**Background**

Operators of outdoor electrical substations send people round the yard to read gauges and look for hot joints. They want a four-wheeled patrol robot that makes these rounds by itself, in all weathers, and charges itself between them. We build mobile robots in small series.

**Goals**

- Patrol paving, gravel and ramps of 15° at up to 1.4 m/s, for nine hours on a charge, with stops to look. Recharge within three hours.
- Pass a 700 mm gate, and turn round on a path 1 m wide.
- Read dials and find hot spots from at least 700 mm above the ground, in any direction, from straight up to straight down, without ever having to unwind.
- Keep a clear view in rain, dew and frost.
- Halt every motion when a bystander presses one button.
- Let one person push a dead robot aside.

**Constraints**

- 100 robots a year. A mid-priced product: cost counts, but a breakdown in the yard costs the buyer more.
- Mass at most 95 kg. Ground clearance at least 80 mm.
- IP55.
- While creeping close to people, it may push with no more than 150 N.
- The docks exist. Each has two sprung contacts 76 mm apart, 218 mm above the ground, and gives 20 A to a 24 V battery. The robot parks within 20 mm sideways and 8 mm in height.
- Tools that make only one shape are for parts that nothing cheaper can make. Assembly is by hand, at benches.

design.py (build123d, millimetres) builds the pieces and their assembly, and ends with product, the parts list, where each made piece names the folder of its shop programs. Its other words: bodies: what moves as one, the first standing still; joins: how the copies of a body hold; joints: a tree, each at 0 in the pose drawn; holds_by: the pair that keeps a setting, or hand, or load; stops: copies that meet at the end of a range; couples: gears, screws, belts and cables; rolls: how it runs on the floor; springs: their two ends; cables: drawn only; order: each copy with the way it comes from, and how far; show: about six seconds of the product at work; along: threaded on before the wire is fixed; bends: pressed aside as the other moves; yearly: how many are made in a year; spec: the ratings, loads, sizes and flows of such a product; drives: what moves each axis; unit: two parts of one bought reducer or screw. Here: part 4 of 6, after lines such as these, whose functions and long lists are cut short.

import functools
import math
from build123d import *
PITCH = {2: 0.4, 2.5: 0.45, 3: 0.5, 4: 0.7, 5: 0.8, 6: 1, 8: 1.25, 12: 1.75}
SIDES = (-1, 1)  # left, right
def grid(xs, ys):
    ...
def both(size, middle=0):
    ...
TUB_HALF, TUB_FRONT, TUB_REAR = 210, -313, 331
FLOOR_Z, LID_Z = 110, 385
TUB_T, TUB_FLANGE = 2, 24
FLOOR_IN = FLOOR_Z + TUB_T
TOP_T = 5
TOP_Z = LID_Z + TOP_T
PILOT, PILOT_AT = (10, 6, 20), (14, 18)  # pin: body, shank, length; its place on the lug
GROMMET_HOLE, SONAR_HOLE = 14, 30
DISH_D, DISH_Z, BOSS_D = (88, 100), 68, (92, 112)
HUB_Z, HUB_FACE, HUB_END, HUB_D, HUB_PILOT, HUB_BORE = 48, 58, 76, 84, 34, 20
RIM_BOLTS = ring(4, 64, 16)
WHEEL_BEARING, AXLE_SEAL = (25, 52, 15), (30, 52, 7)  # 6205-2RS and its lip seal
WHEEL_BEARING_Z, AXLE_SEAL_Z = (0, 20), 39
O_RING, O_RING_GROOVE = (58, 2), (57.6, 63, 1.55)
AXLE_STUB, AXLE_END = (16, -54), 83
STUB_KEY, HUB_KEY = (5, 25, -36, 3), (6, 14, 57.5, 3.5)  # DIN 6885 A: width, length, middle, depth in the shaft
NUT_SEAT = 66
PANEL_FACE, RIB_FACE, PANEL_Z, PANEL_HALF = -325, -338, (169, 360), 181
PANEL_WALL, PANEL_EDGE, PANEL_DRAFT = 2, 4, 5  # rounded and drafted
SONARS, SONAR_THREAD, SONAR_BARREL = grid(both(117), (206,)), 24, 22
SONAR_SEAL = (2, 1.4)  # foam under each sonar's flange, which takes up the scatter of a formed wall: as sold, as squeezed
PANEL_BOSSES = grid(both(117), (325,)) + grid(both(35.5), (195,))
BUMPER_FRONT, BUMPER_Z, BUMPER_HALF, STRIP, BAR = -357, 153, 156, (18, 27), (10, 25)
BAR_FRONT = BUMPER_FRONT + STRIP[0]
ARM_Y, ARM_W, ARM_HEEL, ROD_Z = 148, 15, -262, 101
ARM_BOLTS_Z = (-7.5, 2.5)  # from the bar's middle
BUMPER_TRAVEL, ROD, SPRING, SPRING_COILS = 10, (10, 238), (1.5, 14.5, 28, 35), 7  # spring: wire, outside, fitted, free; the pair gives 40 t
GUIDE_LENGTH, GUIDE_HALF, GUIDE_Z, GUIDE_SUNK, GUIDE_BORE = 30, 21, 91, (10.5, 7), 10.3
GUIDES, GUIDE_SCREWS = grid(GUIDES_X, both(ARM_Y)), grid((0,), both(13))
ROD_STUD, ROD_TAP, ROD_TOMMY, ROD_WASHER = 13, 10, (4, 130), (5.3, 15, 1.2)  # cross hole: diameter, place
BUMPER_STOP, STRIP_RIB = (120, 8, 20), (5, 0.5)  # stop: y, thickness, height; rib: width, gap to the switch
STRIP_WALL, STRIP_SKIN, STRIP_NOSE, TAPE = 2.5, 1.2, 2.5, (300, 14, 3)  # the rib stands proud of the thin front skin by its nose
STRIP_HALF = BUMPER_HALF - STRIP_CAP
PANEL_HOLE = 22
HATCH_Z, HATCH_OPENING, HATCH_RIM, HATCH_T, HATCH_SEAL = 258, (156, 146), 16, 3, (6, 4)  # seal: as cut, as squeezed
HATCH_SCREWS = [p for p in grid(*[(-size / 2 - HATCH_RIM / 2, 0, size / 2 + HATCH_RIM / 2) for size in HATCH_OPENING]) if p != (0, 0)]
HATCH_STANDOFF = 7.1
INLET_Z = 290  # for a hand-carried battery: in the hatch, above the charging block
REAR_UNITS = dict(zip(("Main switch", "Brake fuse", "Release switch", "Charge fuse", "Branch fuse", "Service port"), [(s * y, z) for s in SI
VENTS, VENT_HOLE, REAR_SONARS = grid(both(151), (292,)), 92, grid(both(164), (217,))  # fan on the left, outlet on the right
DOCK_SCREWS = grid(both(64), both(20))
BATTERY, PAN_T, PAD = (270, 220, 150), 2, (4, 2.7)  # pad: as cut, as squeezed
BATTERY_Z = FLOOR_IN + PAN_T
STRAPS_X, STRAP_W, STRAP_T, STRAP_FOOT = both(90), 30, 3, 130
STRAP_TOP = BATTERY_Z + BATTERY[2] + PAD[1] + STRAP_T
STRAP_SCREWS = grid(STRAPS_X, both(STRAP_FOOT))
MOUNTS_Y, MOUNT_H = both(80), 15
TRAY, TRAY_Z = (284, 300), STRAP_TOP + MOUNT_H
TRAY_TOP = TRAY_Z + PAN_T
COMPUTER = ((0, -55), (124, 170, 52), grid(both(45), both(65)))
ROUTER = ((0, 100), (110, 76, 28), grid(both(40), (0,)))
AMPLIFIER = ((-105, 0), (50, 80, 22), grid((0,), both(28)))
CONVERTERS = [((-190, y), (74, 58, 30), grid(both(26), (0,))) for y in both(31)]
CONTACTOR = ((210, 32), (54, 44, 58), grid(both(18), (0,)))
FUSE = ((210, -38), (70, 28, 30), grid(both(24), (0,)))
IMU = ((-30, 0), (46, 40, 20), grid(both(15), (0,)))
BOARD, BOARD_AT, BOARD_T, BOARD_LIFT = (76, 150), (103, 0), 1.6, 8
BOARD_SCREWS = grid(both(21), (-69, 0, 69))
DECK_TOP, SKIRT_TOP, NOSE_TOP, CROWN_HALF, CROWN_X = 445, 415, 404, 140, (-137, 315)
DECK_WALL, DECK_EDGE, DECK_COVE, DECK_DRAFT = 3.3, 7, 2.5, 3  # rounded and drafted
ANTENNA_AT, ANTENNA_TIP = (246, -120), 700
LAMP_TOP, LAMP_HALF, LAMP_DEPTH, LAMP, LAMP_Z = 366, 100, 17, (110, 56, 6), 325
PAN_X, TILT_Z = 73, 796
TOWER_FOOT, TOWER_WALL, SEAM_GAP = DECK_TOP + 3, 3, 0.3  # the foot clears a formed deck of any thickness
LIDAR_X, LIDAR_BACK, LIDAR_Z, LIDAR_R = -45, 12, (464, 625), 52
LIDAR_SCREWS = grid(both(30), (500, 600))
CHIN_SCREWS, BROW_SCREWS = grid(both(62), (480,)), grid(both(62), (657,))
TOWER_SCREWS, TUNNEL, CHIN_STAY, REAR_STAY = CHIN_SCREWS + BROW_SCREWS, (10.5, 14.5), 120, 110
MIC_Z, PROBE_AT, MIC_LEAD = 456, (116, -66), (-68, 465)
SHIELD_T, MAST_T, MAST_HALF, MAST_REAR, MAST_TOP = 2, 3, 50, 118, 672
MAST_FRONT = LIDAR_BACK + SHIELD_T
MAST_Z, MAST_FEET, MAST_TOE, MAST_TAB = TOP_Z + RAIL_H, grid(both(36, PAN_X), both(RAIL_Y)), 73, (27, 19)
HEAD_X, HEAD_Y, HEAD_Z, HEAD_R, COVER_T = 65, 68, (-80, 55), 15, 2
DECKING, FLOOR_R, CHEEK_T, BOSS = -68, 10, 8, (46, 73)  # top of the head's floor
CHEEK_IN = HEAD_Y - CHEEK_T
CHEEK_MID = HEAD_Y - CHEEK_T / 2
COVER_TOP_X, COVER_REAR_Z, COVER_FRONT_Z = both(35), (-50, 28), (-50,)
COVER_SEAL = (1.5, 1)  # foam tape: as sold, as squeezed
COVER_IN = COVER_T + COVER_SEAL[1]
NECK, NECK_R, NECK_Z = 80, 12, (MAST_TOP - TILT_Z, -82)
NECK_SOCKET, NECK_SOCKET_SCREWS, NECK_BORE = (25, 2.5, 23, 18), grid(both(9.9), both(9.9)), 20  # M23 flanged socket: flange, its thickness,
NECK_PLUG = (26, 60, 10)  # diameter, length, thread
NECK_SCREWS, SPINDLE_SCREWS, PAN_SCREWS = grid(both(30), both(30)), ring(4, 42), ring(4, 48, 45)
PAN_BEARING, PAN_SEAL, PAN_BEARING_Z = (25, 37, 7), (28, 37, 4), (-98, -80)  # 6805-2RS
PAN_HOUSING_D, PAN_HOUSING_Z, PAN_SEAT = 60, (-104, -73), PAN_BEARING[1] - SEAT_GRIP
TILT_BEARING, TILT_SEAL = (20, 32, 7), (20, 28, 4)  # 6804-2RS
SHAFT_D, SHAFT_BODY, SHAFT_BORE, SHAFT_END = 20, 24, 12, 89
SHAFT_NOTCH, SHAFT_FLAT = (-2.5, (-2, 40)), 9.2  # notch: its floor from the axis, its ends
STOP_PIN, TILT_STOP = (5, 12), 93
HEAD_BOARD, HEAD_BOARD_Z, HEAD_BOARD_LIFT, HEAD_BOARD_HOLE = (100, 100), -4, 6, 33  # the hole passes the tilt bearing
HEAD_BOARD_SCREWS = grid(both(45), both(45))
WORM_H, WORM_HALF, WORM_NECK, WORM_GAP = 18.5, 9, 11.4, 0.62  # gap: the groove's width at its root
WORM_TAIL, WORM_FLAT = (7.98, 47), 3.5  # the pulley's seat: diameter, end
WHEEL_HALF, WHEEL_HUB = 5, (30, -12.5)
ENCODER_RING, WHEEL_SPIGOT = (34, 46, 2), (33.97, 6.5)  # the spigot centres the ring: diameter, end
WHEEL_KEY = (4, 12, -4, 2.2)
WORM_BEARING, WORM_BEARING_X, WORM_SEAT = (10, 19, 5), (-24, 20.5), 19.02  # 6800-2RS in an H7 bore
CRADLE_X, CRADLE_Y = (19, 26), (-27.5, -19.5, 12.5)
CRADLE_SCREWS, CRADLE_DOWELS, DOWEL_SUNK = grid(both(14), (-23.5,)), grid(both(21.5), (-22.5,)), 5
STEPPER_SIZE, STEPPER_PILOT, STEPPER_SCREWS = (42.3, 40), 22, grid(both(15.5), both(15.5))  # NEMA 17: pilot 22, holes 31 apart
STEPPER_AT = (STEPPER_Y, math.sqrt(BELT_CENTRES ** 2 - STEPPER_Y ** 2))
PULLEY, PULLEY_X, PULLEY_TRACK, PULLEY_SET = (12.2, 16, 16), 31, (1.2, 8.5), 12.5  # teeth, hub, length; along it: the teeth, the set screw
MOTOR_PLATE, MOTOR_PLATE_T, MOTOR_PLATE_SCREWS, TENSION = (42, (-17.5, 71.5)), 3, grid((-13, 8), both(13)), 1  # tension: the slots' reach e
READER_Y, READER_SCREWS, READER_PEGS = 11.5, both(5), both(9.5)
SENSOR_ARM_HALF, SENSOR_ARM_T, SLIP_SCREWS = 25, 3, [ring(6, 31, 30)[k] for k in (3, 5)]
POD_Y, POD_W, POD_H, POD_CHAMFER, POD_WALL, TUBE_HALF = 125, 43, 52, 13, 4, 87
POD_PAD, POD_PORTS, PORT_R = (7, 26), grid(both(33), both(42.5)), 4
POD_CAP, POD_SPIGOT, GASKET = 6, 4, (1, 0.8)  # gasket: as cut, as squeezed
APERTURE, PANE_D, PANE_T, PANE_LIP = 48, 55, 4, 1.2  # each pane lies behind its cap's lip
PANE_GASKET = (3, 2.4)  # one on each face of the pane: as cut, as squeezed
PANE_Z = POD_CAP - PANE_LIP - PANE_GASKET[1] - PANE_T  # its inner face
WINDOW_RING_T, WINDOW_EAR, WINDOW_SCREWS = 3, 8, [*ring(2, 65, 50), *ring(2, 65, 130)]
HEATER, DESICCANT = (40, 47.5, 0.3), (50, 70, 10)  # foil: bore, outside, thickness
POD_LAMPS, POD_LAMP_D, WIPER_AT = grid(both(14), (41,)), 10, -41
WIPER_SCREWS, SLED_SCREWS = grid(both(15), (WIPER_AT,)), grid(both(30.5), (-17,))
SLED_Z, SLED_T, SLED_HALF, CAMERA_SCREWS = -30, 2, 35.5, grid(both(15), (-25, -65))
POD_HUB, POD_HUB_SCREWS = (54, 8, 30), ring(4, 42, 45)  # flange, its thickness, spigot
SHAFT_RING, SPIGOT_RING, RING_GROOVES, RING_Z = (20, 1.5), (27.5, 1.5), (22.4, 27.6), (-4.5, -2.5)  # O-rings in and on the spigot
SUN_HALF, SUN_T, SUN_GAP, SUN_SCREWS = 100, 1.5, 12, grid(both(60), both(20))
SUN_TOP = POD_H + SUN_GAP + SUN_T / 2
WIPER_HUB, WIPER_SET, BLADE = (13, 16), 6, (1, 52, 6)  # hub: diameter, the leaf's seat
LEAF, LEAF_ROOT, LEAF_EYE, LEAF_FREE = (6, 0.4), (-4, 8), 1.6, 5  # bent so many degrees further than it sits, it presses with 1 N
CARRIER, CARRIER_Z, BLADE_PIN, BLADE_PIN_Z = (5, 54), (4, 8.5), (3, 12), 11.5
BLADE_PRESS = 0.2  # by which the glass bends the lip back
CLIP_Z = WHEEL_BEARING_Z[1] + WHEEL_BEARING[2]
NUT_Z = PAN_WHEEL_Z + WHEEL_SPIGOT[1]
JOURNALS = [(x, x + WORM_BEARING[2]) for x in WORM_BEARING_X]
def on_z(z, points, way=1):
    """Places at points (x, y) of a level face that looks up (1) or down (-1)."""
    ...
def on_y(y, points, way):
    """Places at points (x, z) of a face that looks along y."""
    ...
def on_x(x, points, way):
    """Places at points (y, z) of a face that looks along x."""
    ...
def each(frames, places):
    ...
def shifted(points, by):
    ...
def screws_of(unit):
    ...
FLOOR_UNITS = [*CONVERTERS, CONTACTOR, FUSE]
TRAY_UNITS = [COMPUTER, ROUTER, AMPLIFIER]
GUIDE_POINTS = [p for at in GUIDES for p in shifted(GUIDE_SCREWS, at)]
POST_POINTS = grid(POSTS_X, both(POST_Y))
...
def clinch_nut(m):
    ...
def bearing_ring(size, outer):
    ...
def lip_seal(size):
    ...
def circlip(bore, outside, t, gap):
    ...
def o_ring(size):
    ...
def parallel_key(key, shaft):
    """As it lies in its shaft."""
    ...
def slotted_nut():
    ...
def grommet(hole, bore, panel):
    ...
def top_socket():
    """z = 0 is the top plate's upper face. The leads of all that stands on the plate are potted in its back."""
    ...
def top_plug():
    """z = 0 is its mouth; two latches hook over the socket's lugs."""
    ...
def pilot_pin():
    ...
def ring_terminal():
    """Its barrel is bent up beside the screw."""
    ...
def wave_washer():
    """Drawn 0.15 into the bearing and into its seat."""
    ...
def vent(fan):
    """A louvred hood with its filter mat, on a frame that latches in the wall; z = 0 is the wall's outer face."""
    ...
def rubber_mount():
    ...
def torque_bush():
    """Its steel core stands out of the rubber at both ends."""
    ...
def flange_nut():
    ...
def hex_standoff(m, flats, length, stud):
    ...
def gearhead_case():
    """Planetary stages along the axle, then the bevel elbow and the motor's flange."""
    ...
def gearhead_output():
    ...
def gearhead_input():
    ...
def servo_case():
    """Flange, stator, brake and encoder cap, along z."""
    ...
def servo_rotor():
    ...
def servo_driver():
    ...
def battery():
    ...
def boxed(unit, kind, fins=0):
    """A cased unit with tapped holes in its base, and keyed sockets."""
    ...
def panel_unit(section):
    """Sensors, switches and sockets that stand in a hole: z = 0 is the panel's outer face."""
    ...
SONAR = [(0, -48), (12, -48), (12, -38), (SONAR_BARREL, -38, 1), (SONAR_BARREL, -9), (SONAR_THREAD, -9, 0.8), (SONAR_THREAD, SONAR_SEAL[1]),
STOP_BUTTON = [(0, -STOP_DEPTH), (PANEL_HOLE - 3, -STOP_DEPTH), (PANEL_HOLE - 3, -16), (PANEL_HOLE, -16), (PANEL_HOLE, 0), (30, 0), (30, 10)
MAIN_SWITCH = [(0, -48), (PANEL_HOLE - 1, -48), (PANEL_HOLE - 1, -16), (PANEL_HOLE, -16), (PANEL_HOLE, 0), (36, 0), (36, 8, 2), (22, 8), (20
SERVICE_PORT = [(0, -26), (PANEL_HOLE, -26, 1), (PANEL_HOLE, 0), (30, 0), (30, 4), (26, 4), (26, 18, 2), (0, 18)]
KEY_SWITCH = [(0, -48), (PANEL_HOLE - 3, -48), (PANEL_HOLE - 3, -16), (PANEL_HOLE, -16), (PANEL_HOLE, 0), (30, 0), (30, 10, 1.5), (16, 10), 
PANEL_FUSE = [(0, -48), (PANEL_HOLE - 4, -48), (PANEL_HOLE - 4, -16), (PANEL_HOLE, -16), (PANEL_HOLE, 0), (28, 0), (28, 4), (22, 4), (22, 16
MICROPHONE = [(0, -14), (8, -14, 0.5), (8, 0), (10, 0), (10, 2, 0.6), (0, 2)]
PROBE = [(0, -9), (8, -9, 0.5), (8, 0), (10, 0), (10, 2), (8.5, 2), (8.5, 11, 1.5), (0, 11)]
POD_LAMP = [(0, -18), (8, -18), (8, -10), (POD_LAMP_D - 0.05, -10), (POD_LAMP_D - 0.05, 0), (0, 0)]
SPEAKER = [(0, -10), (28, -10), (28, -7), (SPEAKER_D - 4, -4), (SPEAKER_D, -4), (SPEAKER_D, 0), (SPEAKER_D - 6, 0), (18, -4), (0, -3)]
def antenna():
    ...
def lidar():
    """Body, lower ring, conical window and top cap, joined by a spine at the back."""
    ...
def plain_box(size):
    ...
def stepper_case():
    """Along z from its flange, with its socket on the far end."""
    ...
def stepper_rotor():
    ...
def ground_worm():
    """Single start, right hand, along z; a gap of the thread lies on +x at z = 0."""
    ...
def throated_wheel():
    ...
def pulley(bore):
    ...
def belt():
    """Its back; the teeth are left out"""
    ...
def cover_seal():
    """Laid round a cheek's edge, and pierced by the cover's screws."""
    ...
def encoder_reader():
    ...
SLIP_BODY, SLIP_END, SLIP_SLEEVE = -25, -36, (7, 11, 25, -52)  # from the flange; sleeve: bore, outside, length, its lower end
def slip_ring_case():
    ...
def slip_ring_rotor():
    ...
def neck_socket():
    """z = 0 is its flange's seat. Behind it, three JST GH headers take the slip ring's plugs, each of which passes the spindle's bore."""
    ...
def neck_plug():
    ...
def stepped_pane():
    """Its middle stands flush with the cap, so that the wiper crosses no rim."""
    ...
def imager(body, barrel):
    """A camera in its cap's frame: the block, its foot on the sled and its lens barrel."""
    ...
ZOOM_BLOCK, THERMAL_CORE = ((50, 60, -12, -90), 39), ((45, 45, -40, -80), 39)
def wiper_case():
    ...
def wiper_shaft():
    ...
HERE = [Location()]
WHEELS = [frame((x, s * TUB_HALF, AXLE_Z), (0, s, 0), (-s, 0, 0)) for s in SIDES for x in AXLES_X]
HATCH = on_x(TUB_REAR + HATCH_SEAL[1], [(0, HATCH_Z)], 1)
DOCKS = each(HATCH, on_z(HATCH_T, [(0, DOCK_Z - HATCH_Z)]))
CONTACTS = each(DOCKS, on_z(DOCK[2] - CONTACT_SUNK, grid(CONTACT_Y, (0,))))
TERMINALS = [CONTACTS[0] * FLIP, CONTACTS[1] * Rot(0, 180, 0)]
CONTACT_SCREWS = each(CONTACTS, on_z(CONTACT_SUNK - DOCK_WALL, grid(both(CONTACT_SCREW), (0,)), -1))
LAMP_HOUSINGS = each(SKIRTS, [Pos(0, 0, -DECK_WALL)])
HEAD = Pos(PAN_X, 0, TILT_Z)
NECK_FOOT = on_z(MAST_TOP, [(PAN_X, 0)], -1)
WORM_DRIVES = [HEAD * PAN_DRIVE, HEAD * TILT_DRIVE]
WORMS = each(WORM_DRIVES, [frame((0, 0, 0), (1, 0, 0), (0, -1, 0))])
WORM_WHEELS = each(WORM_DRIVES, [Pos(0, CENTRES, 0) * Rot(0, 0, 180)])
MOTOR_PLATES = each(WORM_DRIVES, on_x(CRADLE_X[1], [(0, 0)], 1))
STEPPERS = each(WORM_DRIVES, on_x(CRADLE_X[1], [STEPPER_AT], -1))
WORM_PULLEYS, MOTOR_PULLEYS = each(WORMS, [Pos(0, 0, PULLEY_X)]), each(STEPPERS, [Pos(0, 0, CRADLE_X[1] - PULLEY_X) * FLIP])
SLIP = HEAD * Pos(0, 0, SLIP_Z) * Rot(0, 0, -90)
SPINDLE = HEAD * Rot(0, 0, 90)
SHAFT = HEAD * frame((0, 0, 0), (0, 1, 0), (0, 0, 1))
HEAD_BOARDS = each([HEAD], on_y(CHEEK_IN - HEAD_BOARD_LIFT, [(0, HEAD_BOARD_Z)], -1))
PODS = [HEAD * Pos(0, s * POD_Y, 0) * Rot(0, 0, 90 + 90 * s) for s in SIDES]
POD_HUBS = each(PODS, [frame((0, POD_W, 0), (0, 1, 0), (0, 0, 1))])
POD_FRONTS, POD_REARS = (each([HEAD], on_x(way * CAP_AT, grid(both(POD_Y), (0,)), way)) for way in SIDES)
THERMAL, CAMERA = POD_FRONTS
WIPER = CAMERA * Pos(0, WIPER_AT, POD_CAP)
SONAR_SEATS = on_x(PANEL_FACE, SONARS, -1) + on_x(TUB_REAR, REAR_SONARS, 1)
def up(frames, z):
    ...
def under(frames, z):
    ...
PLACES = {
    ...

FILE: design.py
    "Axle spacer": up(WHEELS, WHEEL_BEARING[2]),
    "Axle circlip": up(WHEELS, -1.2),
    "Housing circlip": up(WHEELS, CLIP_Z),
    "Axle seal": up(WHEELS, AXLE_SEAL_Z),
    "Stub key": WHEELS,
    "Hub key": WHEELS,
    "Hub": WHEELS,
    "Hub nut": up(WHEELS, NUT_SEAT),
    "Rim": WHEELS,
    "Tyre": WHEELS,
    "Rim screw": each(WHEELS, on_z(DISH_Z, RIM_BOLTS)),
    "Hub cap": WHEELS,
    # front panel and bumper
    "Front panel": HERE,
    "Panel boss": on_x(TUB_FRONT, PANEL_BOSSES, -1),
    "Boss insert": on_x(TUB_FRONT, PANEL_BOSSES, 1),
    "Panel screw": on_x(TUB_FRONT + TUB_T, PANEL_BOSSES, 1),
    "Sonar": SONAR_SEATS,

    "Sonar seal": up(SONAR_SEATS, (SONAR_SEAL[1] - SONAR_SEAL[0]) / 2),
    "Sonar nut": on_x(PANEL_FACE + PANEL_WALL, SONARS, 1) + on_x(TUB_REAR - TUB_T, REAR_SONARS, -1),
    "Bumper bar": [Pos(BAR_FRONT, 0, BUMPER_Z)],
    "Bumper strip": on_y(0, [(BAR_FRONT - STRIP[0] / 2, BUMPER_Z)], -1),
    "Strip cap": [at for y in (-STRIP_HALF, BUMPER_HALF) for at in on_y(y, [(BAR_FRONT - STRIP[0] / 2, BUMPER_Z)], -1)],
    "Tape switch": on_x(BAR_FRONT - STRIP_WALL, [(0, BUMPER_Z)], -1),
    "Bumper arm": [Pos(0, y, 0) for y in both(ARM_Y)],
    "Bar screw": on_x(BAR_FRONT, [(y, BUMPER_Z + z) for y in both(ARM_Y) for z in ARM_BOLTS_Z], -1),
    "Bumper guide": on_z(0, GUIDES),
    "Guide nut": on_z(FLOOR_IN, GUIDE_POINTS),
    "Guide washer": on_z(GUIDE_Z + GUIDE_SUNK[1], GUIDE_POINTS, -1),
    "Guide screw": on_z(GUIDE_Z + GUIDE_SUNK[1] - 1, GUIDE_POINTS, -1),
    "Bumper rod": on_x(ARM_HEEL, grid(both(ARM_Y), (ROD_Z,)), 1),
    "Rod washer": on_x(ARM_HEEL + ROD[1], grid(both(ARM_Y), (ROD_Z,)), 1),
    "Rod screw": on_x(ARM_HEEL + ROD[1] + ROD_WASHER[2], grid(both(ARM_Y), (ROD_Z,)), 1),
    "Bumper stop": [Pos(0, y, 0) for y in both(BUMPER_STOP[0])],
    "Bumper spring": on_x(ARM_HEEL, grid(both(ARM_Y), (ROD_Z,)), 1),
    # rear wall
    **{name: on_x(TUB_REAR, [at], 1) for name, at in REAR_UNITS.items()},
    "Panel nut": on_x(TUB_REAR - TUB_T, REAR_UNITS.values(), -1),
    "Filter fan": on_x(TUB_REAR, VENTS[:1], 1),
    "Outlet filter": on_x(TUB_REAR, VENTS[1:], 1),
    "Hatch standoff": each(HATCH, on_z(-HATCH_SEAL[1] - TUB_T, HATCH_SCREWS)),
    "Hatch seal": up(HATCH, -sum(HATCH_SEAL) / 2),
    "Hatch": HATCH,
    "Brake inlet": each(HATCH, on_z(HATCH_T, [(0, INLET_Z - HATCH_Z)])),
    "Inlet nut": each(HATCH, on_z(0, [(0, INLET_Z - HATCH_Z)], -1)),
    "Hatch washer": each(HATCH, on_z(HATCH_T, HATCH_SCREWS)),
    "Hatch screw": each(HATCH, on_z(HATCH_T + 0.8, HATCH_SCREWS)),
    "Charging block": DOCKS,
    "Charging contact": CONTACTS,
    "Contact washer": CONTACT_SCREWS,
    "Contact screw": up(CONTACT_SCREWS, 0.8),
    "Ring terminal": TERMINALS,
    "Terminal washer": up(TERMINALS, 1),
    "Terminal spring washer": up(TERMINALS, 2),
    "Terminal screw": up(TERMINALS, 3.2),
    "Block insert": each(DOCKS, on_z(0, DOCK_SCREWS, -1)),
    "Block screw": each(DOCKS, on_z(-HATCH_T, DOCK_SCREWS, -1)),
    # supply and electronics
    "Battery tray": up(HERE, FLOOR_IN),
    "Battery": up(HERE, BATTERY_Z),
    "Battery strap": on_z(BATTERY_Z, grid(STRAPS_X, (0,))),
    "Strap pad": on_z(STRAP_TOP - STRAP_T, grid(STRAPS_X, (0,)), -1),
    "Strap nut": on_z(FLOOR_Z, STRAP_SCREWS, -1),
    "Strap screw": on_z(BATTERY_Z + STRAP_T, STRAP_SCREWS),
    "Mount stud": on_z(STRAP_TOP - STRAP_T, grid(STRAPS_X, MOUNTS_Y)),
    "Rubber mount": on_z(STRAP_TOP, grid(STRAPS_X, MOUNTS_Y)),
    "Electronics tray": up(HERE, TRAY_Z),
    "Tray screw": on_z(TRAY_TOP, grid(STRAPS_X, MOUNTS_Y)),
    "Computer": on_z(TRAY_TOP, [COMPUTER[0]]),
    "Router": on_z(TRAY_TOP, [ROUTER[0]]),
    "Amplifier": on_z(TRAY_TOP, [AMPLIFIER[0]]),
    "Contactor": on_z(FLOOR_IN, [CONTACTOR[0]]),
    "Fuse holder": on_z(FLOOR_IN, [FUSE[0]]),
    "Converter 24 V": on_z(FLOOR_IN, [CONVERTERS[0][0]]),
    "Converter 12 V": on_z(FLOOR_IN, [CONVERTERS[1][0]]),
    "Floor unit screw": on_z(FLOOR_Z, [p for unit in FLOOR_UNITS for p in screws_of(unit)], -1),
    "Tray unit screw": on_z(TRAY_Z, [p for unit in TRAY_UNITS for p in screws_of(unit)], -1),
    "Control board": on_z(TRAY_TOP + BOARD_LIFT, [BOARD_AT]),
    "Board standoff": on_z(TRAY_Z, shifted(BOARD_SCREWS, BOARD_AT)),
    "Board screw": on_z(TRAY_TOP + BOARD_LIFT + BOARD_T, shifted(BOARD_SCREWS, BOARD_AT)),
    "Inertial unit": on_z(TOP_Z, [IMU[0]]),
    "Inertial unit screw": on_z(LID_Z, screws_of(IMU), -1),
    # deck
    "Deck": HERE,
    "Deck post": POSTS,
    "Post insert": [at for post in POSTS for at in each([post], [*on_z(TOP_Z, [(0, 0)], -1), POST_TOP * Pos(0, 0, -DECK_WALL)])],
    "Post washer": on_z(LID_Z, POST_POINTS, -1),
    "Post screw": on_z(LID_Z - 1, POST_POINTS, -1),
    "Deck washer": POST_TOPS,
    "Deck screw": up(POST_TOPS, 1),
    "Skirt bead": SKIRTS,
    "Long lens": SKIRTS,
    "Middle lens": SKIRTS,
    "Short lens": SKIRTS,
    "Lamp housing": LAMP_HOUSINGS,
    "Status lamp": each(LAMP_HOUSINGS, [Pos(0, LAMP_Z, 2.5 - LAMP_DEPTH)]),
    "Antenna": on_z(DECK_TOP, [ANTENNA_AT]),
    "Antenna nut": on_z(DECK_TOP - DECK_WALL, [ANTENNA_AT], -1),
    # pedestal
    "Mast": HERE,
    "Mast screw": on_z(MAST_Z + MAST_T, MAST_FEET),
    "Lidar shield": on_x(LIDAR_BACK, [(0, 0)], 1),
    "Shield grommet": on_x(MAST_FRONT, [MIC_LEAD], 1),
    "Lidar": [Pos(LIDAR_X, 0, 0)],
    "Lidar screw": on_x(MAST_FRONT + MAST_T, LIDAR_SCREWS, 1),
    "Pedestal front": HERE,
    "Pedestal rear": HERE,
    "Pedestal insert": TOWER_BOSSES,
    "Chin standoff": on_x(LIDAR_BACK - CHIN_STAY, CHIN_SCREWS, 1),
    "Rear standoff": on_x(MAST_FRONT, TOWER_SCREWS, 1),
    "Pedestal screw": on_x(TUNNEL_X + TOWER_WALL, TOWER_SCREWS, 1),
    "Stop button": [ON_BACK],
    "Button nut": under([ON_BACK], -TOWER_WALL),
    "Speaker": up([ON_GRILLE], -TOWER_WALL),
    "Microphone": [ON_CHIN],
    "Air probe": [ON_ROOF],
    "Sensor nut": under([ON_CHIN, ON_ROOF], -TOWER_WALL),
    # pan axis
    "Pan base": [HEAD],
    "Neck seal": HERE,
    "Neck socket": NECK_FOOT,
    "Neck socket screw": each(NECK_FOOT, on_z(NECK_SOCKET[1], NECK_SOCKET_SCREWS)),
    "Neck plug": up(NECK_FOOT, NECK_SOCKET[3] + 2 - NECK_PLUG[2]),
    "Neck screw": on_z(MAST_TOP - MAST_T, shifted(NECK_SCREWS, (PAN_X, 0)), -1),
    "Pan spindle": [SPINDLE],
    "Spindle screw": each([HEAD], on_z(NECK_Z[0] + 5, SPINDLE_SCREWS, -1)),
    "Pan housing": [HEAD],
    "Pan bearing inner ring": [HEAD * Pos(0, 0, z) for z in PAN_BEARING_Z],
    "Pan bearing outer ring": [HEAD * Pos(0, 0, z) for z in PAN_BEARING_Z],
    "Pan inner spacer": up([HEAD], PAN_BEARING_Z[0] + PAN_BEARING[2]),
    "Pan outer spacer": up([HEAD], PAN_BEARING_Z[0] + PAN_BEARING[2]),
    "Pan seal": under([HEAD], PAN_HOUSING_Z[0] + PAN_SEAL[2]),
    "Pan wheel spacer": up([HEAD], PAN_HOUSING_Z[1]),
    "Spindle nut": up([HEAD], NUT_Z),
    "Head floor": [HEAD],
    "Pan housing screw": each([HEAD], on_z(DECKING, PAN_SCREWS)),
    "Slip ring": [SLIP],
    "Slip ring rotor": [SLIP],
    "Slip ring sleeve": [SLIP],
    "Slip ring screw": each([SLIP], on_z(2.5, SLIP_SCREWS)),
    # worm drives: pan first, then tilt
    "Worm cradle": WORM_DRIVES,
    "Worm": WORMS,
    "Worm bearing inner ring": each(WORMS, [Pos(0, 0, x) for x in WORM_BEARING_X]),
    "Worm bearing outer ring": each(WORMS, [Pos(0, 0, x) for x in WORM_BEARING_X]),
    "Worm shim": up(WORMS, JOURNALS[1][1]),
    "Motor plate": MOTOR_PLATES,
    "Motor plate screw": each(MOTOR_PLATES, on_z(MOTOR_PLATE_T, MOTOR_PLATE_SCREWS)),
    "Stepper": STEPPERS,
    "Stepper rotor": STEPPERS,
    "Stepper washer": each(MOTOR_PLATES, on_z(MOTOR_PLATE_T, shifted(STEPPER_SCREWS, STEPPER_AT))),
    "Stepper screw": each(MOTOR_PLATES, on_z(MOTOR_PLATE_T + 0.5, shifted(STEPPER_SCREWS, STEPPER_AT))),
    "Motor pulley": MOTOR_PULLEYS,
    "Motor set screw": each(MOTOR_PULLEYS, on_x(2 + 5, [(0, PULLEY_SET)], 1)),
    "Worm pulley": WORM_PULLEYS,
    "Worm set screw": each(WORM_PULLEYS, on_x(WORM_FLAT + 4, [(0, PULLEY_SET)], 1)),
    "Belt": up(MOTOR_PLATES, PULLEY_X - CRADLE_X[1]),
    "Worm wheel": WORM_WHEELS,
    "Wheel key": WORM_WHEELS,
    "Encoder ring": up(WORM_WHEELS, WHEEL_HALF),
    "Encoder reader": each(WORM_DRIVES, on_z(WORM_H, [(0, READER_Y)])),
    "Sensor arm": up(WORM_DRIVES, WORM_H),
    "Reader screw": each(WORM_DRIVES, on_z(WORM_H + SENSOR_ARM_T, grid(READER_SCREWS, (READER_Y,)))),
    "Cradle screw": each(WORM_DRIVES, on_z(WORM_H + SENSOR_ARM_T, CRADLE_SCREWS)),
    "Cradle dowel": each(WORM_DRIVES, on_z(-WORM_H - DOWEL_SUNK, CRADLE_DOWELS)),
    # tilt axis
    "Left cheek": [HEAD],
    "Right cheek": [HEAD],
    "Cheek dowel": each([HEAD], on_z(DECKING - 6, DOWEL_POINTS)),
    "Cheek screw": each([HEAD], on_z(HEAD_Z[0], CHEEK_POINTS, -1)),
    "Tilt bearing inner ring": [HEAD * on_y(s * CHEEK_IN, [(0, 0)], s)[0] for s in SIDES],
    "Tilt bearing outer ring": [HEAD * on_y(s * CHEEK_IN, [(0, 0)], s)[0] for s in SIDES],
    "Tilt seal": [HEAD * on_y(s * (BOSS[1] - TILT_SEAL[2]), [(0, 0)], s)[0] for s in SIDES],
    "Tilt wave washer": each([HEAD], on_y(CHEEK_IN + TILT_BEARING[2] - 0.15, [(0, 0)], 1)),
    "Tilt shaft": [SHAFT],
    "Stop pin": each([SHAFT], up(STOP_PIN_AT, (SHAFT_BORE - SHAFT_BODY) / 2)),
    "Tilt wheel spacer": up([SHAFT], -CHEEK_IN),
    "Head board": HEAD_BOARDS,
    "Head standoff": each([HEAD], on_y(CHEEK_IN, HEAD_BOARD_POINTS, -1)),
    "Head board screw": each(HEAD_BOARDS, on_z(BOARD_T, HEAD_BOARD_SCREWS)),
    "Cover seal": [HEAD * Pos(0, y, 0) for y in both(CHEEK_MID)],
    "Sill seal": each([HEAD], on_z(DECKING, grid(both(HEAD_X - COVER_IN / 2), (0,)))),
    "Head cover": [HEAD],
    "Cover screw": each([HEAD], on_z(HEAD_Z[1], grid(COVER_TOP_X, both(CHEEK_MID))) + on_x(HEAD_X, grid(both(CHEEK_MID), COVER_REAR_Z), 1)),
    "Cover front screw": each([HEAD], COVER_FRONT),
    # pods: left first, then right
    "Pod tube": PODS,
    "Pod hub": POD_HUBS,
    "Shaft O-ring": up(POD_HUBS, sum(RING_Z) / 2),
    "Spigot O-ring": up(POD_HUBS, sum(RING_Z) / 2),
    "Pod hub screw": each(POD_HUBS, on_z(POD_HUB[1], POD_HUB_SCREWS)),
    "Pod set screw": each([HEAD], on_z(SHAFT_FLAT + 16, grid((0,), both(SET_SCREW_Y)))),
    "Pod gasket": up(POD_FRONTS + POD_REARS, -sum(GASKET) / 2),
    "Thermal cap": [THERMAL],
    "Camera cap": [CAMERA],
    "Rear cap": POD_REARS,
    "Cap screw": each(POD_FRONTS + POD_REARS, on_z(POD_CAP, POD_PORTS)),
    "Window gasket": each(POD_FRONTS, [Pos(0, 0, z - sum(PANE_GASKET) / 2) for z in (POD_CAP - PANE_LIP, PANE_Z)]),
    "Thermal window": up([THERMAL], PANE_Z),
    "Camera window": up([CAMERA], PANE_Z),
    "Window ring": under(POD_FRONTS, -POD_SPIGOT),
    "Window screw": each(POD_FRONTS, on_z(-POD_SPIGOT - WINDOW_RING_T, WINDOW_SCREWS, -1)),
    "Window heater": under(POD_FRONTS, PANE_Z),
    "Desiccant": under(POD_REARS, -POD_SPIGOT),
    "Camera sled": POD_FRONTS,
    "Sled screw": each(POD_FRONTS, on_z(-POD_SPIGOT - SLED_T, SLED_SCREWS, -1)),
    "Thermal imager": [THERMAL],
    "Zoom camera": [CAMERA],
    "Camera screw": each(POD_FRONTS, on_y(SLED_Z - SLED_T, CAMERA_SCREWS, -1)),
    "Pod lamp": each([CAMERA], on_z(POD_CAP, POD_LAMPS)),
    "Wiper motor": up([WIPER], -POD_CAP - POD_SPIGOT),
    "Wiper shaft": [WIPER],
    "Wiper screw": each([CAMERA], on_z(-POD_SPIGOT - 2, WIPER_SCREWS, -1)),
    "Wiper hub": [WIPER],
    "Wiper arm": [WIPER],
    "Arm screw": up([WIPER], WIPER_HUB[1] + LEAF[1]),
    "Blade carrier": [WIPER],
    "Blade pin": each([WIPER], on_x(-BLADE_PIN[1] / 2, [(-WIPER_AT, BLADE_PIN_Z)], 1)),
    "Wiper blade": each([WIPER], on_x(-BLADE[0] / 2, [(-WIPER_AT, (BLADE[2] - BLADE_PRESS) / 2)], 1)),
    "Wiper insert": each([WIPER], WIPER_INSERTS),
    "Wiper set screw": each([WIPER], WIPER_INSERTS[:1]),
    "Sunshield": PODS,
    "Shield spacer": each(PODS, on_z(POD_H, SUN_SCREWS)),
    "Shield screw": each(PODS, on_z(SUN_TOP + SUN_T / 2, SUN_SCREWS)),
}


def placed(piece, places):
    return [place * piece for place in places]


if __name__ == "__main__":
    assembly = Compound(children=[
        *placed(make_tub(), PLACES["Tub"]),  # Tub
        *placed(make_front_wall(), PLACES["Front wall"]),  # Front wall
        *placed(make_rear_wall(), PLACES["Rear wall"]),  # Rear wall
        *placed(make_lid_lug(), PLACES["Lid lug"]),  # Lid lug
        *placed(make_lifting_grip(), PLACES["Lifting grip"]),  # Lifting grip
        *placed(make_lid_seal(), PLACES["Lid seal"]),  # Lid seal
        *placed(make_top_plate(), PLACES["Top plate"]),  # Top plate
        *placed(make_lid_rail(), PLACES["Lid rail"]),  # Lid rail
        *placed(make_cross_rail(), PLACES["Cross rail"]),  # Cross rail
        *placed(screw("ISO4762", 5, 12), PLACES["Rail screw"]),  # Rail screw
        *placed(clinch_nut(5), PLACES["Lid nut"]),  # Lid nut
        *placed(pilot_pin(), PLACES["Pilot pin"]),  # Pilot pin
        *placed(tube(5.3, 11, 1.2), PLACES["Lid washer"]),  # Lid washer
        *placed(screw("ISO4762", 5, 12), PLACES["Lid screw"]),  # Lid screw
        *placed(top_socket(), PLACES["Top socket"]),  # Top socket
        *placed(screw("ISO4762", 4, 10), PLACES["Top socket screw"]),  # Top socket screw
        *placed(top_plug(), PLACES["Top plug"]),  # Top plug
        *placed(grommet(GROMMET_HOLE, 4.5, HATCH_T), PLACES["Dock grommet"]),  # Dock grommet
        *placed(grommet(GROMMET_HOLE, 2.5, TUB_T), PLACES["Bumper grommet"]),  # Bumper grommet
        *placed(grommet(SONAR_HOLE, SONAR_BARREL - 1.4, TUB_T), PLACES["Sonar grommet"]),  # Sonar grommet
        *placed(make_drive_plate(), PLACES["Drive plate"]),  # Drive plate
        *placed(screw("ISO7380", 6, 12), PLACES["Plate screw"]),  # Plate screw
        *placed(gearhead_case(), PLACES["Gearhead"]),  # Gearhead
        *placed(gearhead_output(), PLACES["Gearhead output"]),  # Gearhead output
        *placed(screw("ISO4026", 5, 5), PLACES["Output set screw"]),  # Output set screw
        *placed(gearhead_input(), PLACES["Gearhead input"]),  # Gearhead input
        *placed(screw("ISO4026", 4, 4), PLACES["Input set screw"]),  # Input set screw
        *placed(screw("ISO7380", 5, 12), PLACES["Gearhead screw"]),  # Gearhead screw
        *placed(make_torque_arm(), PLACES["Torque arm"]),  # Torque arm
        *placed(torque_bush(), PLACES["Torque bush"]),  # Torque bush
        *placed(screw("ISO4762", 6, 20), PLACES["Bush screw"]),  # Bush screw
        *placed(servo_case(), PLACES["Servo motor"]),  # Servo motor
        *placed(servo_rotor(), PLACES["Servo rotor"]),  # Servo rotor
        *placed(screw("ISO4762", 4, 16), PLACES["Motor screw"]),  # Motor screw
        *placed(servo_driver(), PLACES["Servo driver"]),  # Servo driver
        *placed(screw("ISO4762", 4, 10), PLACES["Driver screw"]),  # Driver screw
        *placed(make_bearing_housing(), PLACES["Bearing housing"]),  # Bearing housing
        *placed(o_ring(O_RING), PLACES["Housing O-ring"]),  # Housing O-ring
        *placed(screw("ISO4762", 6, 20), PLACES["Housing screw"]),  # Housing screw
        *placed(bearing_ring(WHEEL_BEARING, False), PLACES["Wheel bearing inner ring"]),  # Wheel bearing inner ring
        *placed(bearing_ring(WHEEL_BEARING, True), PLACES["Wheel bearing outer ring"]),  # Wheel bearing outer ring
        *placed(make_axle(), PLACES["Axle"]),  # Axle
        *placed(make_axle_spacer(), PLACES["Axle spacer"]),  # Axle spacer
        *placed(circlip(23.9, 30, 1.2, 4), PLACES["Axle circlip"]),  # Axle circlip
        *placed(circlip(47, 55, 2, 12), PLACES["Housing circlip"]),  # Housing circlip
        *placed(lip_seal(AXLE_SEAL), PLACES["Axle seal"]),  # Axle seal
        *placed(parallel_key(STUB_KEY, AXLE_STUB[0]), PLACES["Stub key"]),  # Stub key
        *placed(parallel_key(HUB_KEY, HUB_BORE), PLACES["Hub key"]),  # Hub key
        *placed(make_hub(), PLACES["Hub"]),  # Hub
        *placed(flange_nut(), PLACES["Hub nut"]),  # Hub nut
        *placed(make_rim(), PLACES["Rim"]),  # Rim
        *placed(make_tyre(), PLACES["Tyre"]),  # Tyre
        *placed(screw("ISO10642", 8, 20), PLACES["Rim screw"]),  # Rim screw
        *placed(make_hub_cap(), PLACES["Hub cap"]),  # Hub cap
        *placed(make_front_panel(), PLACES["Front panel"]),  # Front panel
        *placed(make_panel_boss(), PLACES["Panel boss"]),  # Panel boss
        *placed(tube(4, 5, 6, -6), PLACES["Boss insert"]),  # Boss insert
        *placed(screw("ISO4762", 4, 8), PLACES["Panel screw"]),  # Panel screw
        *placed(panel_unit(SONAR), PLACES["Sonar"]),  # Sonar
        *placed(tube(SONAR_THREAD + 0.5, 29.5, SONAR_SEAL[0]), PLACES["Sonar seal"]),  # Sonar seal
        *placed(nut(SONAR_THREAD, 30, 5), PLACES["Sonar nut"]),  # Sonar nut
        *placed(make_bumper_bar(), PLACES["Bumper bar"]),  # Bumper bar
        *placed(make_bumper_strip(), PLACES["Bumper strip"]),  # Bumper strip
        *placed(make_strip_cap(), PLACES["Strip cap"]),  # Strip cap
        *placed(plain_box(TAPE), PLACES["Tape switch"]),  # Tape switch
        *placed(make_bumper_arm(), PLACES["Bumper arm"]),  # Bumper arm
        *placed(screw("ISO10642", 4, 16), PLACES["Bar screw"]),  # Bar screw
        *placed(make_bumper_guide(), PLACES["Bumper guide"]),  # Bumper guide
        *placed(clinch_nut(5), PLACES["Guide nut"]),  # Guide nut
        *placed(tube(5.3, 10, 1), PLACES["Guide washer"]),  # Guide washer
        *placed(screw("ISO4762", 5, 20), PLACES["Guide screw"]),  # Guide screw
        *placed(make_bumper_rod(), PLACES["Bumper rod"]),  # Bumper rod
        *placed(tube(*ROD_WASHER), PLACES["Rod washer"]),  # Rod washer
        *placed(screw("ISO4762", 5, 10), PLACES["Rod screw"]),  # Rod screw
        *placed(make_bumper_stop(), PLACES["Bumper stop"]),  # Bumper stop
        *placed(make_bumper_spring(), PLACES["Bumper spring"]),  # Bumper spring
        *placed(panel_unit(MAIN_SWITCH), PLACES["Main switch"]),  # Main switch
        *placed(panel_unit(KEY_SWITCH), PLACES["Release switch"]),  # Release switch
        *placed(panel_unit(PANEL_FUSE), PLACES["Branch fuse"]),  # Branch fuse
        *placed(panel_unit(PANEL_FUSE), PLACES["Brake fuse"]),  # Brake fuse
        *placed(panel_unit(PANEL_FUSE), PLACES["Charge fuse"]),  # Charge fuse
        *placed(panel_unit(SERVICE_PORT), PLACES["Service port"]),  # Service port
        *placed(nut(PANEL_HOLE, 27, 5), PLACES["Panel nut"]),  # Panel nut
        *placed(vent(True), PLACES["Filter fan"]),  # Filter fan
        *placed(vent(False), PLACES["Outlet filter"]),  # Outlet filter
        *placed(tube(4, HATCH_STANDOFF, HATCH_SEAL[1] + TUB_T), PLACES["Hatch standoff"]),  # Hatch standoff
        *placed(make_hatch_seal(), PLACES["Hatch seal"]),  # Hatch seal
        *placed(make_hatch(), PLACES["Hatch"]),  # Hatch
        *placed(panel_unit(SERVICE_PORT), PLACES["Brake inlet"]),  # Brake inlet
        *placed(nut(PANEL_HOLE, 27, 5), PLACES["Inlet nut"]),  # Inlet nut
        *placed(tube(4.3, 9, 0.8), PLACES["Hatch washer"]),  # Hatch washer
        *placed(screw("ISO7380", 4, 10), PLACES["Hatch screw"]),  # Hatch screw
        *placed(make_charging_block(), PLACES["Charging block"]),  # Charging block
        *placed(make_charging_contact(), PLACES["Charging contact"]),  # Charging contact
        *placed(tube(4.3, 9, 0.8), PLACES["Contact washer"]),  # Contact washer
        *placed(screw("ISO4762", 4, 8), PLACES["Contact screw"]),  # Contact screw
        *placed(ring_terminal(), PLACES["Ring terminal"]),  # Ring terminal
        *placed(tube(5.3, 10, 1), PLACES["Terminal washer"]),  # Terminal washer
        *placed(tube(5.3, 11, 1.2), PLACES["Terminal spring washer"]),  # Terminal spring washer
        *placed(screw("ISO4762", 5, 8), PLACES["Terminal screw"]),  # Terminal screw
        *placed(tube(4, 5, 6, -6), PLACES["Block insert"]),  # Block insert
        *placed(screw("ISO4762", 4, 8), PLACES["Block screw"]),  # Block screw
        *placed(make_battery_tray(), PLACES["Battery tray"]),  # Battery tray

        *placed(battery(), PLACES["Battery"]),  # Battery
        *placed(make_battery_strap(), PLACES["Battery strap"]),  # Battery strap
        *placed(make_strap_pad(), PLACES["Strap pad"]),  # Strap pad
        *placed(clinch_nut(6), PLACES["Strap nut"]),  # Strap nut
        *placed(screw("ISO4762", 6, 12), PLACES["Strap screw"]),  # Strap screw
        *placed(tube(0, 5, 8), PLACES["Mount stud"]),  # Mount stud
        *placed(rubber_mount(), PLACES["Rubber mount"]),  # Rubber mount
        *placed(make_electronics_tray(), PLACES["Electronics tray"]),  # Electronics tray
        *placed(screw("ISO7380", 5, 8), PLACES["Tray screw"]),  # Tray screw
        *placed(boxed(COMPUTER, "computer", 11), PLACES["Computer"]),  # Computer
        *placed(boxed(ROUTER, "router"), PLACES["Router"]),  # Router
        *placed(boxed(AMPLIFIER, "amplifier"), PLACES["Amplifier"]),  # Amplifier
        *placed(boxed(CONTACTOR, "contactor"), PLACES["Contactor"]),  # Contactor
        *placed(boxed(FUSE, "fuse"), PLACES["Fuse holder"]),  # Fuse holder
        *placed(boxed(CONVERTERS[0], "converter"), PLACES["Converter 24 V"]),  # Converter 24 V
        *placed(boxed(CONVERTERS[1], "converter"), PLACES["Converter 12 V"]),  # Converter 12 V
        *placed(screw("ISO7380", 4, 8), PLACES["Floor unit screw"]),  # Floor unit screw
        *placed(screw("ISO7380", 4, 8), PLACES["Tray unit screw"]),  # Tray unit screw
        *placed(make_control_board(), PLACES["Control board"]),  # Control board
        *placed(tube(3, 4.2, BOARD_LIFT + PAN_T), PLACES["Board standoff"]),  # Board standoff
        *placed(screw("ISO4762", 3, 8), PLACES["Board screw"]),  # Board screw
        *placed(boxed(IMU, "imu"), PLACES["Inertial unit"]),  # Inertial unit
        *placed(screw("ISO7380", 4, 12), PLACES["Inertial unit screw"]),  # Inertial unit screw
        *placed(make_deck(), PLACES["Deck"]),  # Deck
        *placed(make_deck_post(), PLACES["Deck post"]),  # Deck post
        *placed(tube(5, 6, 10, -10), PLACES["Post insert"]),  # Post insert
        *placed(tube(5.3, 10, 1), PLACES["Post washer"]),  # Post washer
        *placed(screw("ISO4762", 5, 12), PLACES["Post screw"]),  # Post screw
        *placed(tube(5.3, 10, 1), PLACES["Deck washer"]),  # Deck washer
        *placed(screw("ISO7380", 5, 12), PLACES["Deck screw"]),  # Deck screw
        *placed(make_skirt_bead(), PLACES["Skirt bead"]),  # Skirt bead
        *placed(make_long_lens(), PLACES["Long lens"]),  # Long lens
        *placed(make_middle_lens(), PLACES["Middle lens"]),  # Middle lens
        *placed(make_short_lens(), PLACES["Short lens"]),  # Short lens
        *placed(make_lamp_housing(), PLACES["Lamp housing"]),  # Lamp housing
        *placed(plain_box(LAMP), PLACES["Status lamp"]),  # Status lamp
        *placed(antenna(), PLACES["Antenna"]),  # Antenna
        *placed(nut(16, 22, 5), PLACES["Antenna nut"]),  # Antenna nut
        *placed(make_mast(), PLACES["Mast"]),  # Mast
        *placed(screw("ISO4762", 6, 16), PLACES["Mast screw"]),  # Mast screw
        *placed(make_lidar_shield(), PLACES["Lidar shield"]),  # Lidar shield
        *placed(grommet(10, 5, SHIELD_T), PLACES["Shield grommet"]),  # Shield grommet
        *placed(lidar(), PLACES["Lidar"]),  # Lidar
        *placed(screw("ISO4762", 5, 12), PLACES["Lidar screw"]),  # Lidar screw
        *placed(make_pedestal_front(), PLACES["Pedestal front"]),  # Pedestal front
        *placed(make_pedestal_rear(), PLACES["Pedestal rear"]),  # Pedestal rear
        *placed(tube(4, 5, 6, -6), PLACES["Pedestal insert"]),  # Pedestal insert
        *placed(hex_standoff(4, 7, CHIN_STAY, 6), PLACES["Chin standoff"]),  # Chin standoff
        *placed(hex_standoff(4, 7, REAR_STAY, 8), PLACES["Rear standoff"]),  # Rear standoff
        *placed(screw("ISO4762", 4, 10), PLACES["Pedestal screw"]),  # Pedestal screw
        *placed(panel_unit(STOP_BUTTON), PLACES["Stop button"]),  # Stop button
        *placed(nut(PANEL_HOLE, 27, 5), PLACES["Button nut"]),  # Button nut
        *placed(panel_unit(SPEAKER), PLACES["Speaker"]),  # Speaker
        *placed(panel_unit(MICROPHONE), PLACES["Microphone"]),  # Microphone
        *placed(panel_unit(PROBE), PLACES["Air probe"]),  # Air probe
        *placed(nut(8, 13, 4), PLACES["Sensor nut"]),  # Sensor nut
        *placed(make_pan_base(), PLACES["Pan base"]),  # Pan base
        *placed(make_neck_seal(), PLACES["Neck seal"]),  # Neck seal
        *placed(neck_socket(), PLACES["Neck socket"]),  # Neck socket
        *placed(screw("ISO4762", 2.5, 6), PLACES["Neck socket screw"]),  # Neck socket screw
        *placed(neck_plug(), PLACES["Neck plug"]),  # Neck plug
        *placed(screw("ISO4762", 6, 12), PLACES["Neck screw"]),  # Neck screw
        *placed(make_pan_spindle(), PLACES["Pan spindle"]),  # Pan spindle
        *placed(screw("ISO4762", 4, 12), PLACES["Spindle screw"]),  # Spindle screw
        *placed(make_pan_housing(), PLACES["Pan housing"]),  # Pan housing
        *placed(bearing_ring(PAN_BEARING, False), PLACES["Pan bearing inner ring"]),  # Pan bearing inner ring
        *placed(bearing_ring(PAN_BEARING, True), PLACES["Pan bearing outer ring"]),  # Pan bearing outer ring
        *placed(make_pan_inner_spacer(), PLACES["Pan inner spacer"]),  # Pan inner spacer
        *placed(make_pan_outer_spacer(), PLACES["Pan outer spacer"]),  # Pan outer spacer
        *placed(lip_seal(PAN_SEAL), PLACES["Pan seal"]),  # Pan seal
        *placed(make_pan_wheel_spacer(), PLACES["Pan wheel spacer"]),  # Pan wheel spacer
        *placed(slotted_nut(), PLACES["Spindle nut"]),  # Spindle nut
        *placed(make_head_floor(), PLACES["Head floor"]),  # Head floor
        *placed(screw("ISO10642", 4, 12), PLACES["Pan housing screw"]),  # Pan housing screw
        *placed(slip_ring_case(), PLACES["Slip ring"]),  # Slip ring
        *placed(slip_ring_rotor(), PLACES["Slip ring rotor"]),  # Slip ring rotor
        *placed(tube(*SLIP_SLEEVE), PLACES["Slip ring sleeve"]),  # Slip ring sleeve
        *placed(screw("ISO4762", 2.5, 5), PLACES["Slip ring screw"]),  # Slip ring screw
        *placed(make_worm_cradle(), PLACES["Worm cradle"]),  # Worm cradle
        *placed(ground_worm(), PLACES["Worm"]),  # Worm
        *placed(bearing_ring(WORM_BEARING, False), PLACES["Worm bearing inner ring"]),  # Worm bearing inner ring
        *placed(bearing_ring(WORM_BEARING, True), PLACES["Worm bearing outer ring"]),  # Worm bearing outer ring
        *placed(tube(16, 18.9, CRADLE_X[1] - JOURNALS[1][1]), PLACES["Worm shim"]),  # Worm shim
        *placed(make_motor_plate(), PLACES["Motor plate"]),  # Motor plate
        *placed(screw("ISO7380", 3, 10), PLACES["Motor plate screw"]),  # Motor plate screw
        *placed(stepper_case(), PLACES["Stepper"]),  # Stepper
        *placed(stepper_rotor(), PLACES["Stepper rotor"]),  # Stepper rotor
        *placed(tube(3.2, 7, 0.5), PLACES["Stepper washer"]),  # Stepper washer
        *placed(screw("ISO4762", 3, 8), PLACES["Stepper screw"]),  # Stepper screw
        *placed(pulley(5), PLACES["Motor pulley"]),  # Motor pulley
        *placed(screw("ISO4026", 3, 5), PLACES["Motor set screw"]),  # Motor set screw
        *placed(pulley(8), PLACES["Worm pulley"]),  # Worm pulley
        *placed(screw("ISO4026", 3, 4), PLACES["Worm set screw"]),  # Worm set screw
        *placed(belt(), PLACES["Belt"]),  # Belt
        *placed(throated_wheel(), PLACES["Worm wheel"]),  # Worm wheel
        *placed(parallel_key(WHEEL_KEY, SHAFT_D), PLACES["Wheel key"]),  # Wheel key
        *placed(tube(*ENCODER_RING), PLACES["Encoder ring"]),  # Encoder ring
        *placed(encoder_reader(), PLACES["Encoder reader"]),  # Encoder reader
        *placed(make_sensor_arm(), PLACES["Sensor arm"]),  # Sensor arm
        *placed(screw("ISO4762", 2.5, 6), PLACES["Reader screw"]),  # Reader screw
        *placed(screw("ISO4762", 4, 45), PLACES["Cradle screw"]),  # Cradle screw
        *placed(tube(0, 5, 45), PLACES["Cradle dowel"]),  # Cradle dowel
        *placed(make_left_cheek(), PLACES["Left cheek"]),  # Left cheek
        *placed(make_right_cheek(), PLACES["Right cheek"]),  # Right cheek
        *placed(tube(0, 3, 12), PLACES["Cheek dowel"]),  # Cheek dowel
        *placed(screw("ISO10642", 3, 20), PLACES["Cheek screw"]),  # Cheek screw
        *placed(bearing_ring(TILT_BEARING, False), PLACES["Tilt bearing inner ring"]),  # Tilt bearing inner ring
        *placed(bearing_ring(TILT_BEARING, True), PLACES["Tilt bearing outer ring"]),  # Tilt bearing outer ring
        *placed(lip_seal(TILT_SEAL), PLACES["Tilt seal"]),  # Tilt seal
        *placed(wave_washer(), PLACES["Tilt wave washer"]),  # Tilt wave washer
        *placed(make_tilt_shaft(), PLACES["Tilt shaft"]),  # Tilt shaft
        *placed(tube(0, *STOP_PIN), PLACES["Stop pin"]),  # Stop pin
        *placed(make_tilt_wheel_spacer(), PLACES["Tilt wheel spacer"]),  # Tilt wheel spacer
        *placed(make_head_board(), PLACES["Head board"]),  # Head board
        *placed(hex_standoff(3, 5.5, HEAD_BOARD_LIFT, 4), PLACES["Head standoff"]),  # Head standoff
        *placed(screw("ISO4762", 3, 5), PLACES["Head board screw"]),  # Head board screw
        *placed(cover_seal(), PLACES["Cover seal"]),  # Cover seal
        *placed(plain_box((COVER_IN, 2 * HEAD_Y, COVER_SEAL[0])), PLACES["Sill seal"]),  # Sill seal
        *placed(make_head_cover(), PLACES["Head cover"]),  # Head cover
        *placed(screw("ISO7380", 3, 8), PLACES["Cover screw"]),  # Cover screw
        *placed(screw("ISO10642", 3, 8), PLACES["Cover front screw"]),  # Cover front screw
        *placed(make_pod_tube(), PLACES["Pod tube"]),  # Pod tube
        *placed(make_pod_hub(), PLACES["Pod hub"]),  # Pod hub
        *placed(o_ring(SHAFT_RING), PLACES["Shaft O-ring"]),  # Shaft O-ring
        *placed(o_ring(SPIGOT_RING), PLACES["Spigot O-ring"]),  # Spigot O-ring
        *placed(screw("ISO10642", 4, 12), PLACES["Pod hub screw"]),  # Pod hub screw
        *placed(screw("ISO4026", 5, 16), PLACES["Pod set screw"]),  # Pod set screw
        *placed(make_pod_gasket(), PLACES["Pod gasket"]),  # Pod gasket
        *placed(make_thermal_cap(), PLACES["Thermal cap"]),  # Thermal cap
        *placed(make_camera_cap(), PLACES["Camera cap"]),  # Camera cap
        *placed(make_rear_cap(), PLACES["Rear cap"]),  # Rear cap
        *placed(screw("ISO10642", 3, 12), PLACES["Cap screw"]),  # Cap screw
        *placed(make_window_gasket(), PLACES["Window gasket"]),  # Window gasket
        *placed(tube(0, PANE_D, PANE_T), PLACES["Thermal window"]),  # Thermal window
        *placed(stepped_pane(), PLACES["Camera window"]),  # Camera window
        *placed(make_window_ring(), PLACES["Window ring"]),  # Window ring
        *placed(screw("ISO4762", 3, 8), PLACES["Window screw"]),  # Window screw
        *placed(tube(*HEATER), PLACES["Window heater"]),  # Window heater
        *placed(plain_box(DESICCANT), PLACES["Desiccant"]),  # Desiccant
        *placed(make_camera_sled(), PLACES["Camera sled"]),  # Camera sled
        *placed(screw("ISO4762", 3, 8), PLACES["Sled screw"]),  # Sled screw
        *placed(imager(*THERMAL_CORE), PLACES["Thermal imager"]),  # Thermal imager
        *placed(imager(*ZOOM_BLOCK), PLACES["Zoom camera"]),  # Zoom camera
        *placed(screw("ISO7380", 3, 6), PLACES["Camera screw"]),  # Camera screw
        *placed(panel_unit(POD_LAMP), PLACES["Pod lamp"]),  # Pod lamp
        *placed(wiper_case(), PLACES["Wiper motor"]),  # Wiper motor
        *placed(wiper_shaft(), PLACES["Wiper shaft"]),  # Wiper shaft
        *placed(screw("ISO4762", 2.5, 6), PLACES["Wiper screw"]),  # Wiper screw
        *placed(make_wiper_hub(), PLACES["Wiper hub"]),  # Wiper hub
        *placed(make_wiper_arm(), PLACES["Wiper arm"]),  # Wiper arm
        *placed(screw("ISO7380", 3, 5), PLACES["Arm screw"]),  # Arm screw
        *placed(make_blade_carrier(), PLACES["Blade carrier"]),  # Blade carrier
        *placed(tube(0, *BLADE_PIN), PLACES["Blade pin"]),  # Blade pin
        *placed(make_wiper_blade(), PLACES["Wiper blade"]),  # Wiper blade
        *placed(tube(3, 4, 4, -4), PLACES["Wiper insert"]),  # Wiper insert
        *placed(screw("ISO4026", 3, 5), PLACES["Wiper set screw"]),  # Wiper set screw
        *placed(make_sunshield(), PLACES["Sunshield"]),  # Sunshield
        *placed(tube(3.2, 7, SUN_GAP), PLACES["Shield spacer"]),  # Shield spacer
        *placed(screw("ISO7380", 3, 18), PLACES["Shield screw"]),  # Shield screw
    ])

# ---------------------------------------------------------------- pieces

SHEET_STEEL, TURNING_STEEL, STAINLESS = "steel DC01", "free-cutting steel 11SMnPb30", "stainless steel 303"
SHEET_ALLOY, ALLOY, NYLON = "aluminium 5052-H32", "aluminium 6061-T6", "PA12"
FOAM = "foam"  # closed-cell EPDM in seals and pads, microcellular polyurethane in the tyres
WHITE, BLACK = "white paint", "#262626 paint"
GEARHEAD = "shaft-mounted right-angle planetary gearbox 30:1, size 60, keyed hollow output 16, 40 N m"
SERVO = "brushless servo motor 24 V 200 W, 0.64 N m, 3000 rpm, with spring-applied brake of 0.8 N m and 2500-line encoder"
STEPPER = "stepper motor NEMA 17 x 40, 24 V 1.2 A, 0.4 N m"
SLIP_RING = "capsule slip ring 12.4 mm on a 36 flange, 18 ways of 2 A, for 100 Mbit Ethernet, the case's leads ending in JST PH plugs of 5 and 8 ways, the rotor's in three JST GH plugs"
WIPER_SERVO = "sealed micro servo 5 V, 0.4 N m, 4 mm D shaft"


def made(folder, material, finish, **more):
    return {"folder": folder, "material": material, "finish": finish, **more}


def bought(what, finish=None, grams=None, **more):
    return {key: value for key, value in {"bought": what, "finish": finish, "grams": grams, **more}.items() if value}


def point(place, x=0, y=0, z=0):
    return [round(v, 3) for v in (place * Pos(x, y, z)).position]


def heading(place, x=0, y=0, z=1):
    return [round(a - b, 5) + 0 for a, b in zip((place * Pos(x, y, z)).position, place.position)]


def tapped(m, depth, places):
    return [{"male": False, "d": m, "pitch": PITCH[m], "from": point(p), "to": point(p, z=-depth)} for p in places]


def base_threads(unit):
    return tapped(4, 9, on_z(0, unit[2], -1))


def threaded(d, pitch, length, start=0):
    return [{"male": True, "d": d, "pitch": pitch, "from": [0, 0, start], "to": [0, 0, start - length]}]


def nut_thread(d, pitch, height):
    return [{"male": False, "d": d, "pitch": pitch, "from": [0, 0, height], "to": [0, 0, 0]}]


PIECES = {
    # chassis
    "Tub": made("tub", SHEET_STEEL, BLACK),
    "Front wall": made("front_wall", SHEET_STEEL, BLACK),
    "Rear wall": made("rear_wall", SHEET_STEEL, BLACK),
    "Lid lug": made("lid_lug", "mild steel S235", BLACK),
    "Lifting grip": made("lifting_grip", "mild steel S235", BLACK),
    "Lid seal": made("lid_seal", FOAM, "black rubber"),
    "Top plate": made("top_plate", SHEET_ALLOY, "aluminium"),
    "Lid rail": made("lid_rail", ALLOY, "aluminium"),
    "Cross rail": made("cross_rail", ALLOY, "aluminium"),
    "Rail screw": bought("ISO4762 M5x12", "stainless steel"),
    "Lid nut": bought("CLINCH M5"),
    "Pilot pin": bought("tapered locating pin 10 x 20, M6 shank with hexagon socket", "stainless steel", 9, threads=threaded(PILOT[1], PITCH[PILOT[1]], TOP_T)),
    "Lid washer": bought("conical spring washer DIN 6796 M5", "stainless steel", 0.7),  # drawn pressed flat
    "Lid screw": bought("ISO4762 M5x12", "stainless steel"),
    "Top socket": bought("rectangular bulkhead socket size 10B, 42 ways of 10 A and one coaxial, with gasket and potted back, IP67", "light grey plastic", 140),
    "Top socket screw": bought("ISO4762 M4x10", "stainless steel"),
    "Top plug": bought("keyed rectangular plug size 10B, 42 ways of 10 A and one coaxial, with two latches and a cable clamp", "light grey plastic", 130),
    "Dock grommet": bought("sealing grommet for a 4.5 lead, 14 hole in 3 sheet", "black rubber", 1, material="rubber EPDM"),
    "Bumper grommet": bought("split sealing grommet for a 2.5 lead, 14 hole in 2 sheet", "black rubber", 1, material="rubber EPDM"),
    "Sonar grommet": bought("sealing grommet for a 22 tube, 30 hole in 2 sheet", "black rubber", 3, material="rubber EPDM"),
    # wheel drives
    "Drive plate": made("drive_plate", ALLOY, "aluminium"),
    "Plate screw": bought("ISO7380 M6x12", "stainless steel"),
